We build press tools whose blank holders and strippers ride on nitrogen gas springs.
We want to make these springs ourselves, as a direct fit for dies already in service.

1. Volume is 8,000 a year, at a works cost of no more than 45 euros each.
2. The body is 45.2 mm round, to suit our clamps, and drops into 46 mm pockets. Extended length is 177 ± 0.25 mm.
3. The dies use up to 57 mm of travel. A tenth of the spring's stroke must stay unused.
4. Starting force is at least 4.2 kN. Our charging rig stops at 150 bar.
5. On a slow stroke the end force is at most 1.7 times the starting force.
6. Users can lower the starting force to 1 kN without dismantling the spring.
7. Duty is 100 strokes a minute, up to 1.6 m/s, at 0 to 80 °C, among drawing oil and metal dust. Life is a million strokes between rebuilds.
8. It takes 5% of its starting force sideways at the struck end, fully extended.
9. Existing fixings, measured from the base: two M8 screws from below, 20 mm apart; a round groove of 1 mm radius, centred on the body's surface at 97.5 mm; a square groove from 4 to 8 mm, 40 mm across its root.
10. The charging head needs a G1/8 port (ISO 228) in the side, 10.5 mm above the base, with full thread down to 8.5 mm below a flat seat 15 mm across. Gas must stay in when the head comes off.
11. The pressure wall must not yield below 2.5 times the highest gas pressure.
12. If a jammed die suddenly lets go, the rod must stay in the spring.
13. Our toolroom rebuilds it with hand tools and a pulling handle with an M6 stud.
14. It carries a lasting warning and rating panel, at least 80 x 50 mm.
15. We are a turning and milling shop without approved pressure welders. Any mould must be a plain two-part tool.

---

**Force, stroke and the pressure they lead to**

Using 57 mm with a tenth in reserve needs 63.3 mm of stroke, so I take 63.5 mm. At 150 bar, 4.2 kN needs 280 mm². An 18 mm rod has 254 mm² and falls short. A 20 mm rod has 314 mm² and gives 15 MPa x 314 mm² = 4.7 kN.

The worst pressure comes from a fast full stroke on a hot spring. I estimate 379 bar for real nitrogen at 80 °C and size the parts for 385 bar. The rod then pushes back with 38.5 MPa x 314 mm² = 12.1 kN.

**Seal on the rod, not in the bore**

A piston sealed in its cylinder would need a bore of about 19 mm for 4.2 kN. To keep the end force within 1.7 times, its gas column would have to be about 154 mm long. The closed spring is only 177 - 63.5 = 113.5 mm, so it would need a separate tank.

I seal on the rod instead. Gas passes freely round the rod's collar, so only the rod's section makes force and the whole body stores gas. There is room for about 65 cm³ of gas above 8 ml of oil. The rod displaces 20 cm³, so the ideal slow-stroke ratio is 65/45 = 1.44. I expect about 1.5 with real nitrogen.

**Where 111.5 mm of body goes**

From the base up: 18.5 mm of floor, 1 mm of clearance under the rod at full stroke, 63.5 mm of stroke, 5.5 mm of rod head, and 23 mm from the guide's stop face to its top. That makes 111.5 mm. At full stroke the rod stands 2 mm proud, so the die plate does not strike the tube.

**A cup from solid bar**

A welded base is ruled out, and a screwed base adds a thread and another high-pressure seal. I bore the tube from solid 42CrMo4 bar, bought quenched and tempered. The chamber is 38 mm across, which leaves 3.6 mm of wall. The equivalent stress at the bore is √3 x 38.5 x 22.6²/(22.6² - 19²) = 227 MPa. A margin of 2.5 asks for a yield of about 570 MPa. This bar gives about 650 MPa; plain normalised carbon steel does not reach 570.

Only the top 28 mm is bored to 36 mm, with a fine finish where the guide's O-ring seals. Keeping 36 mm all the way down would lose about 7 cm³ of gas. The 4 mm ramp between the two bores leads the O-ring back up at assembly.

The port's 16.5 mm counterbore reaches 18.75 mm above the base, higher than the floor. A square corner in the chamber would break into it. The floor therefore rises at 45° to the wall, which leaves about 3.1 mm of steel behind the counterbore.

**Holding the guide down**

At rest, gas and rod together push the guide up with 15 kN. At peak pressure the gas alone pushes with 38.5 MPa x 704 mm² = 27 kN. A threaded gland would hold this, but it needs a large fine thread in two pieces, spanner holes and a lock against loosening.

A ring of 2.2 mm round spring wire costs less. Half of its section sits in the tube's groove, and the guide's shoulder bears on the other half. Shear across the wire is 27 kN/228 mm² = 119 MPa. A 33.4 mm step on the guide lies inside the ring with 0.2 mm of clearance all round. The ring would have to close by 1.1 mm to leave its groove, so it cannot leave while the guide is up.

**Guiding a rod that sticks out 65 mm**

One 3.9 mm bushing with 0.06 mm of play would let the rod tilt 0.9°. Two of them, one each side of the rod seal, span 17 mm and cut this to 0.2°. With 5% of the starting force, 236 N, at the tip they carry about 21 MPa above and 28 MPa below. The lower figure is higher because 1.4 mm of that bushing lies over the rod's grinding relief at rest.

The seal is a bought polyurethane U-ring with a hard heel ring, which closes the gap behind it. The guide's O-ring has a PTFE backup ring for the same reason. A wiper scrapes the entering rod, and a moulded TPU ring closes the gap between guide and tube against dust.

**Catching a runaway rod**

A slow full stroke stores about 370 J. I estimate 535 J for a hot, fast one. The rod's head is meant to take this in two stages. A 27 mm rim, 1.5 mm thick, should shear first, at roughly 111 mm² x 600 MPa = 67 kN. The 23.5 mm foot below it is wider than the 23.1 mm bushing grooves, so it should jam in the guide. After such an event the spring may still hold gas. It must be vented and scrapped. The rim takes at most 67 kN x 1.5 mm = 100 J, so the foot must stop 435 J with 0.2 mm of overlap a side. It needs a deeper bite, sized by an energy sum and runaway tests, and a jam must let the gas out. The lock ring and its groove must be sized with it: the rim alone passes them 67 kN, against the 27 kN reckoned above.

**Charging through the floor**

A plug alone would lose the gas when the charging head comes off. A bought M6 x 0.75 valve therefore sits deeper in the port. Behind it, a cross hole meets a 4 mm hole drilled down from the chamber floor. The plug goes in afterwards as a second seal, sunk in the counterbore. The starting force is set by the charge: 1 kN takes 32 bar.

**Making 8,000 a year**

Tube, rod and guide are turned from the same grade of steel. The tube's seal land and ring groove are cut in one chucking, as are the guide's bushing grooves and outside. The rod is ground, nitrided and polished. The lock ring is bent from wire, the dirt ring is moulded, and the label is cut from PET film. Seals, bushings, wiper, valve and plug are bought, and their grooves follow standard sizes.

**Order of assembly**

1. Screw the valve into the tube, so that the oil cannot run out.
2. Fit the seals, bushings and wiper to the guide, and pass the rod up through it.
3. Pour in the oil. Push rod and guide down past the ring groove.
4. Spring in the lock ring, then pull the guide up flush by the rod's M6 thread.
5. Press in the dirt ring. Charge, test for leaks, fit the plug and stick on the label.

**Check against the brief**

- Cost: not costed, so the 45 euros are not shown; parts and labour must be priced before release. The wire ring, the short fine bore and the bought seals serve it.
- Pocket and clamps: met. The label is the widest point, at 45.4 mm in a 46 mm pocket. The port's counterbore interrupts the lower clamp groove at the front.
- Extended length: not yet met. It is 177 mm nominal, but the general tolerances drawn for tube, guide and rod could add up to 0.4 mm, so the three lengths behind it must be held closer. The tube from base to ring seat and the rod from collar to end must keep to ±0.06 mm, and the guide from ring seat to stop face to ±0.03 mm. Both seats are to be measured where the wire bears, so their radius drops out. The lock ring's play takes 2 x 0.02 = 0.04 mm, and its wire must be bought to ±0.03 mm. The worst stack would then be 2 x 0.06 + 0.03 + 0.04 + 0.03 = 0.22 mm.
- Travel: met, with 6.5 mm in reserve against the 6.35 mm asked. The 1 mm over the floor covers tolerances.
- Starting force: met at 20 °C, with 4.7 kN against 4.2 kN. At 0 °C an ideal gas gives 4.4 kN and real nitrogen somewhat less, so the cold force must be worked out with real-gas data and measured.
- End force: met, about 1.5 times.
- Lowering to 1 kN: met, through the port, with the spring upside down so that the oil stays in.
- Speed, heat, dirt and a million strokes: to be tested.
- Side load: not yet shown. The bushing pressures above must be checked against the maker's limit at 80 °C; wear is to be tested.
- M8 screws, port and M6 handle: met. The port's full thread reaches 8.7 mm below its 16.5 mm seat.
- Gas kept when the head comes off: to be confirmed by the leak test.
- Yield margin: 2.9 in the plain wall, but not shown for the whole spring. The thin places round the port and the lock ring's seats must be calculated, and need a pressure test.
- Runaway rod: not yet met. The foot must bite deeper, the lock ring and its groove must hold that force, and the catch is then to be tested before anyone relies on it.
- Rebuild: met. The dirt ring and lock ring come out with hand tools once the spring is vented.
- Panel: size met, 96 x 68 mm; how long the film lasts in a die is to be tested.
- Shop limits: met. Nothing is welded, and the one moulded part needs no slides.

One trade-off remains. The short guide needs a square strike; if it fails the side-load test, the bushings must be longer or further apart.

**If the die overruns**

There is no burst plug or overstroke vent, so the die's stop blocks must limit the stroke. The tube must get both, or an overrun can drive the rod into the thin floor over the port with the gas still in; where they fit and when they open has to be worked out.

The deeper catch with its lock ring, the closer length tolerances, the burst plug and the overstroke vent are not in the model that follows, and they hold up its release.

design.py (build123d, millimetres) builds the pieces and their assembly, and ends with product, the parts list, where each made piece names the folder of its shop programs. Its other words: bodies: what moves as one, the first standing still; joins: how the copies of a body hold; joints: a tree, each at 0 in the pose drawn; holds_by: the pair that keeps a setting, or hand, or load; flexible: thin and springy; stops: copies that meet at the end of a range; springs: their two ends; order: each copy with the way it comes from, and how far; show: about six seconds of the product at work; tube: a soft hose that may be pinched shut; part_of: the larger machine; yearly: how many are made in a year; spec: the ratings, loads, sizes and flows of such a product; turn: leaves its place by turning; aside: pushed off its place meanwhile; fills: oil, gas, sand, potting or vacuum in a vessel, not drawn; tolerances: datums, sizes and fits that matter, by piece.

FILE: design.py
from math import cos, pi, radians, sin, tan

from build123d import *


STROKE, LENGTH = 63.5, 177
OVERTRAVEL = 1  # the rod's foot clears the floor at full stroke
CHARGE_BAR, PEAK_BAR = 150, 385  # extended at 20 C; real nitrogen after a fast full stroke at 80 C
OIL_LITRES, GAS_LITRES = 0.008, 0.065
EDGE, DRILL_POINT = 0.3, 140

BODY_D, BODY_H, BODY_CHAMFER = 45.2, 111.5, 0.8
FLANGE_GROOVE_DEPTH, FLANGE_GROOVE_R = 14, 1  # takes a flange's wire ring
FOOT_GROOVE_Z, FOOT_GROOVE_W, FOOT_GROOVE_D = 4, 4, 40  # takes a foot clamp
BORE_D, MOUTH_D, MOUTH_L = 36, 37.4, 1.5
CHAMBER_D, LAND_L, CHAMBER_RAMP = 38, 28, 4  # the bore widens below the guide
FLOOR_Z, FLOOR_D, FLOOR_R = 18.5, 26, 3  # 3 mm of wall over the port and behind its counterbore
FLOOR_SLOPE = (CHAMBER_D - FLOOR_D) / 2
RISER_D, RISER_Y = 4, 10.5  # joins port and chamber
MOUNT_D, MOUNT_SPAN, MOUNT_L = 8, 20, 10  # 2 x M8 in the base, as on ISO 11901 springs
MOUNT_SINK_D, MOUNT_DRILL_D, MOUNT_DRILL_L = 8.6, 6.8, 12.5

# Port, G1/8 to ISO 228; lengths count from the plug's seat, and each tap goes 2.5 pitches past the full thread
PORT_Z, SEAT_D, SEAT_DEPTH = 10.5, 16.5, 5
SEAT_Y = SEAT_DEPTH - BODY_D / 2
PORT_D, PORT_PITCH, PORT_L, PORT_SINK_D = 9.73, 0.907, 11, 10  # 8.5 of full thread
PORT_DRILL_D, PORT_DRILL_L = 8.8, 12.5  # the valve's shoulder seats here
VALVE_D, VALVE_PITCH, VALVE_TAP_L, VALVE_SINK_D = 6, 0.75, 19, 6.2  # M6 x 0.75
VALVE_DRILL_D, VALVE_DRILL_L = 5.25, 20.5
VALVE_BORE_D, VALVE_BORE_L, VALVE_LEAD_D = 4.5, 26, 5  # a round lead-in takes the valve's O-ring
PASSAGE_D, PASSAGE_L = 4.3, RISER_Y - SEAT_Y + RISER_D / 2 + 0.5

# Lock ring and its groove
WIRE_D, RING_DEPTH, RING_ARC = 2.2, 4.4, 330
RING_SEAT_R, RING_RAMP = WIRE_D / 2 + 0.02, 30

# Guide; depths count from its top, which is flush with the tube
NECK_D, WIPER_MOUTH_D = 32, 22.4
GUIDE_D, GUIDE_H, STEP_D = BORE_D - 0.04, 27, BORE_D - WIRE_D - 0.4  # the step locks the ring in its groove
WIPER_D, WIPER_TOP, WIPER_H, ROD_HOLE_D = 26, 1.2, 4, 20.5
BUSH_D, BUSH_GROOVE_W, BUSH_TOPS = 23.1, 4, (5, 18)  # ISO 10766 grooves, one on each side of the seal
SEAL_D, SEAL_TOP, SEAL_GROOVE_W = 28, 10.5, 6.3  # ISO 5597 groove
GROOVES = [(WIPER_D, WIPER_TOP, WIPER_H - WIPER_TOP), (BUSH_D, BUSH_TOPS[0], BUSH_GROOVE_W),
           (SEAL_D, SEAL_TOP, SEAL_GROOVE_W), (BUSH_D, BUSH_TOPS[1], BUSH_GROOVE_W)]
STOP_DEPTH, STOP_CHAMFER, SKIRT_D = 23, 0.8, 28  # the rod's collar lands here
GLAND_D, GLAND_TOP, GLAND_W, GLAND_LIP_D = 32, 21, 4.5, 35.6
O_RING_D, CORD = 31.5, 2.5

# Rod; heights count from its foot
ROD_D, ROD_ROUND = 20, 1.5
ROD_Z = FLOOR_Z + STROKE + OVERTRAVEL
ROD_L = LENGTH - ROD_Z
COLLAR_D, COLLAR_H, COLLAR_TOP = 27, 1.5, BODY_H - STOP_DEPTH - ROD_Z  # a runaway rod shears this rim first
FOOT_D, FOOT_R = 23.5, 0.5  # wider than the bushings' grooves: it then jams in the guide
RELIEF_R, RELIEF_DEPTH, RELIEF_W, RELIEF_RAMP = 1.2, 0.2, 2.5, 0.75  # DIN 509 form E
SERVICE_D, SERVICE_SINK_D, SERVICE_SINK_ANGLE = 6, 7.2, 60  # M6 for the pulling handle
SERVICE_L, SERVICE_DRILL_D, SERVICE_DRILL_L = 9, 5, 12

# Soft rings, drawn before they are squeezed, and the hard rings beside them
DIRT_D, DIRT_TOP, SNUG = 36.6, 0.35, 0.05
DIRT_FOOT = RING_DEPTH - WIRE_D / 2  # it rests on the lock ring
DIRT_FOOT_D = BORE_D - 0.4  # tapered, so that only a narrow band presses on the bore
DIRT_H, BEAD_DEPTH = DIRT_FOOT - DIRT_TOP, (DIRT_FOOT + DIRT_TOP) / 2
BEAD_H, BEAD_CREST = 0.4, 0.6  # snaps into the guide's neck
WIPER_LIP_D = 22
WIPER_GRIP, WIPER_RELIEF = 0.3, 0.3
SEAL_H, SEAL_FLARE, SEAL_LIP, SEAL_V_DEPTH, SEAL_V_W = 5.7, 0.4, 1.1, 2.7, 1.2
HEEL_BORE_D, HEEL_D, HEEL_H = ROD_D + 0.06, 23, 1.2  # the back-up ring in the seal's heel
BUSH_WALL, BUSH_L, BUSH_GAP = 1.52, 3.9, 1  # gas and oil pass through the gap
BACKUP_H, SCARF_W, SCARF_ANGLE = 1.4, 0.2, 60

# Plug, G1/8 to ISO 228
HEAD_D, HEAD_H, HEAD_ROUND, SOCKET_AF, SOCKET_SINK_D = 14, 4, 0.3, 5, 5.8
SOCKET_L, PLUG_L, PLUG_TIP = 4, 8, 0.7
PLUG_SHANK_D, PLUG_NECK_D, PLUG_NECK_L = 9.1, 8.3, 1.5  # thread relief
PLUG_SEAL_D, PLUG_CORD, PLUG_GROOVE_D, PLUG_GROOVE_H = 9.5, 1.5, 12.7, 1.2

# Charge valve; heights count from its shoulder
VALVE_HEAD_D, VALVE_HEAD_H, VALVE_SLOT, VALVE_THREAD_L, VALVE_L = 7.5, 2, 1.2, 4.5, 13
VALVE_NOSE_D, VALVE_WAY_D, POCKET_D, POCKET_Z = VALVE_BORE_D - 0.05, 2, 4, -2.5
VALVE_SEAL_D, VALVE_CORD, VALVE_SEAL_Z = 3, 1, -11.5
STEM_D, STEM_HEAD_W, STEM_HEAD_T, VALVE_LIFT = 0.9, 5, 0.8, 1
STEM_HEAD_Z = VALVE_HEAD_H - VALVE_SLOT + VALVE_LIFT
POPPET_D, POPPET_H, DISC_H, DISC_SQUEEZE = 3.2, 1, 0.8, 0.12
POPPET_Z = -VALVE_L - DISC_H + DISC_SQUEEZE
SPRING_D, SPRING_WIRE = 3.5, 0.3

LABEL_Z, LABEL_H, LABEL_WRAP, LABEL_CORNER = 20, 68, 244, 2
LABEL_T, LABEL_R = 0.1, BODY_D / 2 + 0.02

UP = (Align.CENTER, Align.CENTER, Align.MIN)
DOWN = (Align.CENTER, Align.CENTER, Align.MAX)


def point(d, angle=DRILL_POINT):
    """Length of a drill's point."""
    return d / 2 / tan(radians(angle / 2))


def blind_hole(d, depth):
    Hole(d / 2, depth)
    with Locations((0, 0, -depth)):
        Cone(0, d / 2, point(d), align=DOWN, mode=Mode.SUBTRACT)


def corners(sketch, *places):
    return [sketch.vertices().sort_by_distance((r, z, 0))[0] for r, z in places]


def make_tube():
    r, bore, chamber, ring_z = BODY_D / 2, BORE_D / 2, CHAMBER_D / 2, BODY_H - RING_DEPTH
    ramp = radians(RING_RAMP)
    with BuildPart() as tube:
        with BuildSketch(Plane.XZ) as wall:
            Polygon((0, 0), (r, 0), (r, BODY_H), (MOUTH_D / 2, BODY_H), (bore, BODY_H - MOUTH_L), (bore, BODY_H - LAND_L),
                    (chamber, BODY_H - LAND_L - CHAMBER_RAMP), (chamber, FLOOR_Z + FLOOR_SLOPE), (FLOOR_D / 2, FLOOR_Z),
                    (0, FLOOR_Z), align=None)
            chamfer(corners(wall, (r, 0), (r, BODY_H)), BODY_CHAMFER)
            fillet(corners(wall, (chamber, FLOOR_Z + FLOOR_SLOPE)), FLOOR_R)
            with Locations((r, BODY_H - FLANGE_GROOVE_DEPTH)):
                Circle(FLANGE_GROOVE_R, mode=Mode.SUBTRACT)
            with Locations((FOOT_GROOVE_D / 2, FOOT_GROOVE_Z)):
                Rectangle(r, FOOT_GROOVE_W, align=Align.MIN, mode=Mode.SUBTRACT)
            with Locations((bore, ring_z)):  # lock ring groove; its ramp lets the O-ring pass
                Circle(RING_SEAT_R, mode=Mode.SUBTRACT)
                Polygon((0, 0), (0, -RING_SEAT_R / sin(ramp)), (RING_SEAT_R * cos(ramp), -RING_SEAT_R * sin(ramp)),
                        align=None, mode=Mode.SUBTRACT)
        revolve(axis=Axis.Z)
        with Locations(Plane.XZ.offset(-SEAT_Y) * Pos(0, PORT_Z)):
            Cylinder(SEAT_D / 2, SEAT_DEPTH + 1, align=UP, mode=Mode.SUBTRACT)
            CounterSinkHole(PORT_D / 2, PORT_SINK_D / 2, PORT_L, 90)
            Hole(PORT_DRILL_D / 2, PORT_DRILL_L)
            with Locations((0, 0, -PORT_DRILL_L)):
                CounterSinkHole(VALVE_D / 2, VALVE_SINK_D / 2, VALVE_TAP_L - PORT_DRILL_L, 90)
            blind_hole(VALVE_DRILL_D, VALVE_DRILL_L)
            with Locations((0, 0, -VALVE_DRILL_L)):
                Sphere(VALVE_LEAD_D / 2, mode=Mode.SUBTRACT)
            Hole(VALVE_BORE_D / 2, VALVE_BORE_L)
            blind_hole(PASSAGE_D, PASSAGE_L)
        with Locations((0, RISER_Y, FLOOR_Z)):
            blind_hole(RISER_D, FLOOR_Z - PORT_Z)
        with Locations(Rot(180, 0, 0)), GridLocations(MOUNT_SPAN, 0, 2, 1):
            CounterSinkHole(MOUNT_D / 2, MOUNT_SINK_D / 2, MOUNT_L, 90)
            blind_hole(MOUNT_DRILL_D, MOUNT_DRILL_L)
    return tube.part


def make_rod():
    r, collar, foot, under = ROD_D / 2, COLLAR_D / 2, FOOT_D / 2, COLLAR_TOP - COLLAR_H
    with BuildPart() as rod:
        with BuildSketch(Plane.XZ) as half:
            Polygon((0, 0), (foot, 0), (foot, under), (collar, under), (collar, COLLAR_TOP), (r - RELIEF_DEPTH, COLLAR_TOP),
                    (r - RELIEF_DEPTH, COLLAR_TOP + RELIEF_W - RELIEF_RAMP), (r, COLLAR_TOP + RELIEF_W), (r, ROD_L), (0, ROD_L),
                    align=None)
            fillet(corners(half, (r, ROD_L)), ROD_ROUND)
            fillet(corners(half, (r - RELIEF_DEPTH, COLLAR_TOP)), RELIEF_R)
            fillet(corners(half, (foot, under)), FOOT_R)
            chamfer(corners(half, (foot, 0), (collar, under), (collar, COLLAR_TOP)), EDGE)
        revolve(axis=Axis.Z)
        with Locations((0, 0, ROD_L)):
            CounterSinkHole(SERVICE_D / 2, SERVICE_SINK_D / 2, SERVICE_L, SERVICE_SINK_ANGLE)
            blind_hole(SERVICE_DRILL_D, SERVICE_DRILL_L)
    return rod.part


def bead(r):
    """Flanks and crest of the dirt ring's bead on a neck of radius r, from above."""
    return [(r, BEAD_CREST / 2 + BEAD_H), (r - BEAD_H, BEAD_CREST / 2), (r - BEAD_H, -BEAD_CREST / 2), (r, -BEAD_CREST / 2 - BEAD_H)]


def ring_lead():
    """Top and foot of the cone that leads the guide's shoulder into the lock ring."""
    ramp = radians(RING_RAMP)
    r, z = BORE_D / 2 - RING_SEAT_R * cos(ramp), -RING_DEPTH - RING_SEAT_R * sin(ramp)
    return (STEP_D / 2, z + (r - STEP_D / 2) / tan(ramp)), (r, z)


def make_guide():
    lead_top, lead_foot = ring_lead()
    neck, step, body, lip, gland_foot = NECK_D / 2, STEP_D / 2, GUIDE_D / 2, GLAND_LIP_D / 2, GLAND_TOP + GLAND_W
    bores = [(WIPER_MOUTH_D, 0, WIPER_H), (ROD_HOLE_D, WIPER_H, STOP_DEPTH), (SKIRT_D, STOP_DEPTH, GUIDE_H)]
    with BuildPart() as guide:
        with BuildSketch(Plane.XZ) as wall:
            Polygon(*[(d / 2, -z) for d, top, foot in bores for z in (top, foot)],
                    (lip, -GUIDE_H), (lip, -gland_foot), (GLAND_D / 2, -gland_foot), (GLAND_D / 2, -GLAND_TOP),
                    (body, -GLAND_TOP), (body, lead_foot[1]), lead_foot, lead_top, (step, -DIRT_FOOT), (neck, -DIRT_FOOT),
                    *[(r, z - BEAD_DEPTH) for r, z in reversed(bead(neck))], (neck, 0), align=None)
            with Locations((BORE_D / 2, -RING_DEPTH)):  # the shoulder that bears on the lock ring
                Circle(RING_SEAT_R, mode=Mode.SUBTRACT)
            for d, top, width in GROOVES:
                with Locations((0, -top - width)):
                    Rectangle(d / 2, width, align=Align.MIN, mode=Mode.SUBTRACT)
            chamfer(corners(wall, (neck, 0), (step, -DIRT_FOOT), (lip, -GUIDE_H), (SKIRT_D / 2, -GUIDE_H)), EDGE)
            chamfer(corners(wall, (ROD_HOLE_D / 2, -STOP_DEPTH)), STOP_CHAMFER)
        revolve(axis=Axis.Z)
    return guide.part


def make_lock_ring():
    with BuildPart() as ring:
        with BuildSketch(Plane.XZ), Locations((BORE_D / 2, 0)):
            Circle(WIRE_D / 2)
        revolve(axis=Axis.Z, revolution_arc=RING_ARC)
    return ring.part


def make_dirt_ring():
    inner, h = NECK_D / 2 - SNUG, DIRT_H / 2
    with BuildPart() as ring:
        with BuildSketch(Plane.XZ):
            Polygon((inner, -h), (DIRT_FOOT_D / 2, -h), (DIRT_D / 2, h), (inner, h), *bead(inner), align=None)
        revolve(axis=Axis.Z)
    return ring.part


def make_wiper():
    r, outer, h = ROD_D / 2, WIPER_D / 2 + SNUG, WIPER_H - WIPER_TOP
    with BuildPart() as wiper:
        with BuildSketch(Plane.XZ):
            Polygon((r + WIPER_RELIEF, 0), (outer, 0), (outer, h), (WIPER_MOUTH_D / 2, h), (WIPER_LIP_D / 2, WIPER_H),
                    (r - WIPER_GRIP, WIPER_H), (r + WIPER_RELIEF, h / 2), align=None)
        revolve(axis=Axis.Z)
    return wiper.part


def make_rod_seal():
    inner, outer = ROD_D / 2, SEAL_D / 2
    middle = (inner + outer) / 2
    with BuildPart() as seal:
        with BuildSketch(Plane.XZ) as section:
            Polygon((inner - SEAL_FLARE, 0), (inner - SEAL_FLARE + SEAL_LIP, 0), (middle - SEAL_V_W / 2, SEAL_V_DEPTH),
                    (middle + SEAL_V_W / 2, SEAL_V_DEPTH), (outer + SEAL_FLARE - SEAL_LIP, 0), (outer + SEAL_FLARE, 0),
                    (outer, SEAL_V_DEPTH), (outer - SNUG, SEAL_H), (HEEL_D / 2, SEAL_H), (HEEL_D / 2, SEAL_H - HEEL_H),
                    (inner + SNUG, SEAL_H - HEEL_H), (inner, SEAL_V_DEPTH), align=None)
            fillet(corners(section, *[(middle + side * SEAL_V_W / 2, SEAL_V_DEPTH) for side in (-1, 1)]), 0.5)
        revolve(axis=Axis.Z)
    return seal.part


def make_split_ring(bore, outer, height, gap):
    with BuildPart() as ring:
        Cylinder(outer / 2, height, align=UP)
        Hole(bore / 2)
        with Locations((bore / 2, 0, height / 2)):
            Box(bore / 2, gap, 4 * height, rotation=(SCARF_ANGLE, 0, 0), mode=Mode.SUBTRACT)
    return ring.part


def make_plug():
    r, neck, shank, head, groove = PORT_D / 2, PLUG_NECK_D / 2, PLUG_SHANK_D / 2, HEAD_D / 2, PLUG_GROOVE_D / 2
    with BuildPart() as plug:
        with BuildSketch(Plane.XZ) as half:
            Polygon((0, -PLUG_L), (r, -PLUG_L), (r, -PLUG_NECK_L), (neck, -PLUG_NECK_L), (neck, 0), (shank, 0),
                    (shank, PLUG_GROOVE_H), (groove, PLUG_GROOVE_H), (groove, 0), (head, 0), (head, HEAD_H), (0, HEAD_H),
                    align=None)
            fillet(corners(half, (head, HEAD_H)), HEAD_ROUND)
            chamfer(corners(half, (r, -PLUG_L)), PLUG_TIP)
        revolve(axis=Axis.Z)
        with BuildSketch(Plane.XY.offset(HEAD_H)):
            RegularPolygon(SOCKET_AF / 2, 6, major_radius=False)
        extrude(amount=-SOCKET_L, mode=Mode.SUBTRACT)
        with Locations((0, 0, HEAD_H)):
            Cone(0, SOCKET_SINK_D / 2, point(SOCKET_SINK_D, 90), align=DOWN, mode=Mode.SUBTRACT)
    return plug.part


def make_label():
    with BuildPart() as label:
        with BuildSketch(Plane.XZ.rotated((0, 0, 90 - LABEL_WRAP / 2))), Locations((LABEL_R, 0)):
            Rectangle(LABEL_T, LABEL_H, align=Align.MIN)
        revolve(axis=Axis.Z, revolution_arc=LABEL_WRAP)
        fillet(label.edges().sort_by(SortBy.LENGTH)[:4], LABEL_CORNER)
    return label.part


def make_o_ring(bore, cord):
    with BuildPart() as ring:
        Torus((bore + cord) / 2, cord / 2)
    return ring.part


def make_valve_body():
    with BuildPart() as body:
        Cylinder(VALVE_HEAD_D / 2, VALVE_HEAD_H, align=UP)
        Cylinder(VALVE_D / 2, VALVE_THREAD_L, align=DOWN)
        Cylinder(VALVE_NOSE_D / 2, VALVE_L, align=DOWN)
        with BuildSketch(Plane.XZ), Locations((VALVE_SEAL_D / 2, VALVE_SEAL_Z)):
            Rectangle(VALVE_CORD, 1.4 * VALVE_CORD, align=(Align.MIN, Align.CENTER))
        revolve(axis=Axis.Z, mode=Mode.SUBTRACT)
        with Locations((0, 0, VALVE_HEAD_H)):
            CounterBoreHole(VALVE_WAY_D / 2, POCKET_D / 2, VALVE_HEAD_H - POCKET_Z)
            Box(VALVE_HEAD_D, VALVE_SLOT, VALVE_SLOT, align=DOWN, mode=Mode.SUBTRACT)
    return body.part


def make_valve_stem():
    with BuildPart() as stem:
        with Locations((0, 0, POPPET_Z)):
            Cylinder(POPPET_D / 2, POPPET_H, align=DOWN)
            Cylinder(STEM_D / 2, STEM_HEAD_Z - POPPET_Z, align=UP)
        with Locations((0, 0, STEM_HEAD_Z)):
            Box(STEM_HEAD_W, STEM_HEAD_T, STEM_HEAD_T, align=UP)
    return stem.part


def make_valve_disc():
    with BuildPart() as disc:
        Cylinder(POPPET_D / 2, DISC_H, align=UP)
        Hole(STEM_D / 2)
    return disc.part


def make_valve_spring():
    with BuildPart() as spring:
        Cylinder(SPRING_D / 2, STEM_HEAD_Z - POCKET_Z, align=UP)
        Hole(SPRING_D / 2 - SPRING_WIRE)
    return spring.part


def below_top(depth):
    return Pos(0, 0, BODY_H - depth)


def in_port(depth):
    return Location((0, SEAT_Y + depth, PORT_Z), (90, 0, 0))


def port_point(depth):
    return [0, SEAT_Y + depth, PORT_Z]


if __name__ == "__main__":
    assembly = Compound(children=[
        Location() * make_tube(),  # Tube-1
        Pos(0, 0, ROD_Z) * make_rod(),  # Rod-1
        below_top(0) * make_guide(),  # Guide-1
        below_top(RING_DEPTH) * make_lock_ring(),  # Lock ring-1
        below_top(BEAD_DEPTH) * make_dirt_ring(),  # Dirt ring-1
        below_top(WIPER_H) * make_wiper(),  # Wiper-1
        *[below_top(top + BUSH_L) * make_split_ring(BUSH_D - 2 * BUSH_WALL, BUSH_D, BUSH_L, BUSH_GAP) for top in BUSH_TOPS],  # Bushing
        below_top(SEAL_TOP + SEAL_H) * make_rod_seal(),  # Rod seal-1
        below_top(SEAL_TOP + HEEL_H) * make_split_ring(HEEL_BORE_D, HEEL_D, HEEL_H, SCARF_W),  # Heel ring-1
        below_top(GLAND_TOP + BACKUP_H) * make_split_ring(GLAND_D, BORE_D, BACKUP_H, SCARF_W),  # Backup ring-1
        below_top(GLAND_TOP + BACKUP_H + CORD / 2) * make_o_ring(O_RING_D, CORD),  # Guide O-ring-1
        in_port(PORT_DRILL_L) * make_valve_body(),  # Valve body-1
        in_port(PORT_DRILL_L) * make_valve_stem(),  # Valve stem-1
        in_port(PORT_DRILL_L - POPPET_Z) * make_valve_disc(),  # Valve disc-1
        in_port(PORT_DRILL_L - POCKET_Z) * make_valve_spring(),  # Valve spring-1
        in_port(PORT_DRILL_L - VALVE_SEAL_Z) * make_o_ring(VALVE_SEAL_D, VALVE_CORD),  # Valve O-ring-1
        in_port(0) * make_plug(),  # Plug-1
        in_port(-PLUG_GROOVE_H / 2) * make_o_ring(PLUG_SEAL_D, PLUG_CORD),  # Plug seal-1
        Pos(0, 0, LABEL_Z) * make_label(),  # Label-1
    ])

ROD_AREA, STOP_R = pi * ROD_D ** 2 / 4, COLLAR_D / 2 - 1
VALVE = "nitrogen charge valve M6 x 0.75, 500 bar"
SEAL = f"gas spring U-ring with back-up ring, trimmed lips, {ROD_D} x {SEAL_D} x {SEAL_H}, 93 Shore A, 500 bar"
CARTRIDGE = ["Rod-1", "Guide-1", "Wiper-1", "Bushing-1", "Bushing-2", "Rod seal-1", "Heel ring-1", "Backup ring-1", "Guide O-ring-1"]
ABOVE, BELOW, FRONT, BEHIND = [0, 0, 1], [0, 0, -1], [0, -1, 0], [0, 1, 0]

product = {
    "name": "Nitrogen gas spring",
    "yearly": 8000,
    "part_of": "press tool",
    "pieces": {  # the 42CrMo4 is bought quenched and tempered; the O-rings are 90 Shore A
        "Tube": {"folder": "tube", "material": "alloy steel 42CrMo4", "finish": "blackened steel",
                 "threads": [{"male": False, "d": PORT_D, "pitch": PORT_PITCH, "from": port_point(0), "to": port_point(PORT_L)}]},
        "Rod": {"folder": "rod", "material": "alloy steel 42CrMo4", "finish": "polished steel"},
        "Guide": {"folder": "guide", "material": "alloy steel 42CrMo4", "finish": "blackened steel"},
        "Lock ring": {"folder": "lock_ring", "material": "spring steel", "finish": "blackened steel", "flexible": True},
        "Dirt ring": {"folder": "dirt_ring", "material": "TPU", "finish": "#e6cf3c plastic"},
        "Wiper": {"bought": f"rod wiper {ROD_D} x {WIPER_D} x {WIPER_H}", "material": "TPU", "finish": "#c9d6a8 plastic"},
        "Rod seal": {"bought": SEAL, "material": "TPU", "finish": "#1f8fc4 plastic"},
        "Heel ring": {"bought": SEAL, "material": "acetal (POM)", "finish": "white plastic", "flexible": True},
        "Bushing": {"bought": f"rod guide ring, scarf cut, {ROD_D} x {BUSH_D} x {BUSH_GROOVE_W}, wall {BUSH_WALL} +-0.02",
                    "material": "phenolic laminate", "finish": "#7a5a3a plastic", "flexible": True},
        "Backup ring": {"bought": f"backup ring, scarf cut, {GLAND_D} x {BORE_D} x {BACKUP_H}", "material": "PTFE",
                        "finish": "white plastic", "flexible": True},
        "Plug": {"bought": "hexagon socket sealing plug G1/8, 400 bar", "material": "bolt steel 23MnB4", "finish": "zinc steel",
                 "threads": [{"male": True, "d": PORT_D, "pitch": PORT_PITCH, "from": [0, 0, -PLUG_NECK_L], "to": [0, 0, -PLUG_L]}]},
        "Label": {"folder": "label", "material": "PET", "finish": "#e8d455 plastic", "flexible": True},
        "Guide O-ring": {"bought": f"ORING {O_RING_D}x{CORD}", "material": "rubber NBR"},
        "Plug seal": {"bought": f"ORING {PLUG_SEAL_D}x{PLUG_CORD}", "material": "rubber NBR"},  # sold in the plug
        "Valve O-ring": {"bought": f"ORING {VALVE_SEAL_D}x{VALVE_CORD}", "material": "rubber NBR"},  # sold on the valve
        "Valve body": {"bought": VALVE, "material": "brass C360", "finish": "brass",
                       "threads": [{"male": True, "d": VALVE_D, "pitch": VALVE_PITCH, "from": [0, 0, 0], "to": [0, 0, -VALVE_THREAD_L]}]},
        "Valve stem": {"bought": VALVE, "material": "brass C360", "finish": "brass"},
        "Valve disc": {"bought": VALVE, "material": "rubber NBR", "finish": "black rubber"},
        "Valve spring": {"bought": VALVE, "material": "spring steel", "finish": "steel"},
    },
    "bodies": {"tube": ["Tube-1"], "rod": ["Rod-1"], "poppet": ["Valve stem-1", "Valve disc-1"]},
    "joins": [["Lock ring-1", "Tube-1", "snap"], ["Dirt ring-1", "Guide-1", "snap"], ["Label-1", "Tube-1", "glue"]],
    "joints": [
        {"name": "stroke", "type": "slide", "on": "tube", "moves": "rod", "at": [0, 0, BODY_H], "axis": BELOW,
         "range": [0, STROKE + OVERTRAVEL], "holds_by": "load"},  # the press drives the rod in, and the gas drives it out
        {"name": "valve", "type": "slide", "on": "tube", "moves": "poppet", "at": port_point(PORT_DRILL_L), "axis": BEHIND,
         "range": [0, VALVE_LIFT]},
    ],
    "stops": [{"joint": "stroke", "at": 0, "between": ["Rod-1", "Guide-1"]},
              {"joint": "stroke", "at": STROKE + OVERTRAVEL, "between": ["Rod-1", "Tube-1"]},
              {"joint": "valve", "at": 0, "between": ["Valve disc-1", "Valve body-1"]},
              {"joint": "valve", "at": VALVE_LIFT, "between": ["Valve stem-1", "Valve body-1"]}],
    "springs": [{"copy": "Valve spring-1", "from": ["tube", port_point(PORT_DRILL_L - POCKET_Z)],
                 "to": ["poppet", port_point(PORT_DRILL_L - STEM_HEAD_Z)]}],
    "fills": [{"in": "Tube-1", "of": "mineral oil", "litres": OIL_LITRES}, {"in": "Tube-1", "of": "nitrogen gas", "litres": GAS_LITRES}],
    "order": [
        {"put": ["Tube-1"]},
        {"group": "valve", "steps": [
            {"put": ["Valve body-1", "Valve stem-1", "Valve disc-1", "Valve spring-1"]},
            {"put": ["Valve O-ring-1"], "from": BEHIND, "travel": 8}]},
        {"put": ["@valve"], "from": FRONT, "travel": 35},  # screwed in; it shuts the floor, and the oil is poured in next
        {"group": "cartridge", "steps": [
            {"put": ["Guide-1"]},
            {"put": ["Rod seal-1", "Heel ring-1"], "from": BELOW, "travel": 20},  # folded to pass the bore, as is the wiper
            {"put": ["Bushing-1"], "from": ABOVE, "travel": 12},  # both are coiled up, and spring open in their grooves
            {"put": ["Bushing-2"], "from": BELOW, "travel": 12},
            {"put": ["Wiper-1"], "from": ABOVE, "travel": 10},
            {"put": ["Backup ring-1"], "from": BELOW, "travel": 10},
            {"put": ["Guide O-ring-1"], "from": BELOW, "travel": 10},
            {"put": ["Rod-1"], "from": BELOW, "travel": 100}]},
        {"put": ["@cartridge"], "from": ABOVE, "travel": 40},
        {"put": ["Lock ring-1"], "from": ABOVE, "travel": 75,  # one end goes in first and the rest is sprung after it
         "turn": {"at": [-BORE_D / 2, 0, BODY_H - RING_DEPTH], "axis": FRONT, "angle": 15},
         "aside": {copy: [0, 0, -12] for copy in CARTRIDGE}},  # pushed down, then pulled up flush by the rod's thread
        {"put": ["Dirt ring-1"], "from": ABOVE, "travel": 75},
        {"group": "plug", "steps": [{"put": ["Plug-1"]}, {"put": ["Plug seal-1"], "from": BEHIND, "travel": 10}]},
        {"put": ["@plug"], "from": FRONT, "travel": 15},  # screwed in after charging, to 15 to 18 Nm
        {"put": ["Label-1"], "from": BEHIND, "travel": 40},  # a flat self-adhesive film, wrapped on
    ],
    "show": [{"move": {"stroke": STROKE}, "seconds": 1.8}, {"move": {"stroke": 0}, "seconds": 1.2},
             {"move": {"stroke": 0.9 * STROKE}, "seconds": 1.8}, {"move": {"stroke": 0}, "seconds": 1.2}],
    "tolerances": {
        "Tube": {"general": "ISO 2768-fK", "datums": [[0, BODY_D / 3, 0], [BODY_D / 2, 0, BODY_H / 2]],
                 "features": [{"at": [BORE_D / 2, 0, BODY_H - GLAND_TOP], "size": "H8", "ra": 0.4},
                              {"at": port_point(PORT_DRILL_L - VALVE_SEAL_Z), "d": VALVE_BORE_D, "size": "H8", "ra": 0.8}]},
        "Rod": {"general": "ISO 2768-fK", "datums": [[STOP_R, 0, COLLAR_TOP], [ROD_D / 2, 0, ROD_L / 2]],
                "features": [{"at": [ROD_D / 2, 0, ROD_L / 2], "size": "h6", "ra": 0.2}]},
        "Guide": {"general": "ISO 2768-fK", "datums": [[STOP_R, 0, -STOP_DEPTH], [GUIDE_D / 2, 0, -GUIDE_H / 2]],
                  "features": [{"at": [GUIDE_D / 2, 0, -GUIDE_H / 2], "size": "h7"},
                               {"at": [STEP_D / 2, 0, -(DIRT_FOOT + RING_DEPTH) / 2], "size": "h10"},
                               {"at": [ROD_HOLE_D / 2, 0, -(BUSH_TOPS[0] + BUSH_GROOVE_W + SEAL_TOP) / 2], "size": "H9"},
                               *[{"at": [BUSH_D / 2, 0, -top - BUSH_L / 2], "size": "H8", "position": 0.03} for top in BUSH_TOPS],
                               {"at": [SEAL_D / 2, 0, -SEAL_TOP - SEAL_H / 2], "size": "H9", "ra": 0.8},
                               {"at": [GLAND_D / 2, 0, -GLAND_TOP - GLAND_W / 2], "size": "h9", "ra": 0.8}]},
    },
    "spec": {
        "size": [BODY_D, BODY_D, LENGTH], "grams": 930, "celsius": [0, 80],
        "mates": [["Tube-1", "G1/8 port"], ["Tube-1", "M8"], ["Rod-1", "M6"]],
        "loads": [{"in": "Tube-1", "bar": PEAK_BAR},
                  {"on": "Rod-1", "newtons": round(PEAK_BAR * ROD_AREA / 10), "way": BELOW, "at": [0, 0, LENGTH]},  # reached at full stroke
                  {"on": "Rod-1", "newtons": round(0.05 * CHARGE_BAR * ROD_AREA / 10), "way": [1, 0, 0], "at": [0, 0, LENGTH]}],  # a skew strike
        # The press drives the rod in and the gas returns it; the force rises from this to 1.5 times as much
        "work": [{"drive": "stroke", "by": "fluid", "out": "stroke", "travel": STROKE, "newtons": 4700,
                  "rated": round(CHARGE_BAR * ROD_AREA / 10)}],
        "flows": [{"of": "nitrogen", "bar": CHARGE_BAR, "in": port_point(PLUG_L + 1), "out": [0, RISER_Y, FLOOR_Z - 1],
                   "open": {"valve": VALVE_LIFT}, "shut": {"valve": 0}, "bore": 1.5}],
    },
}
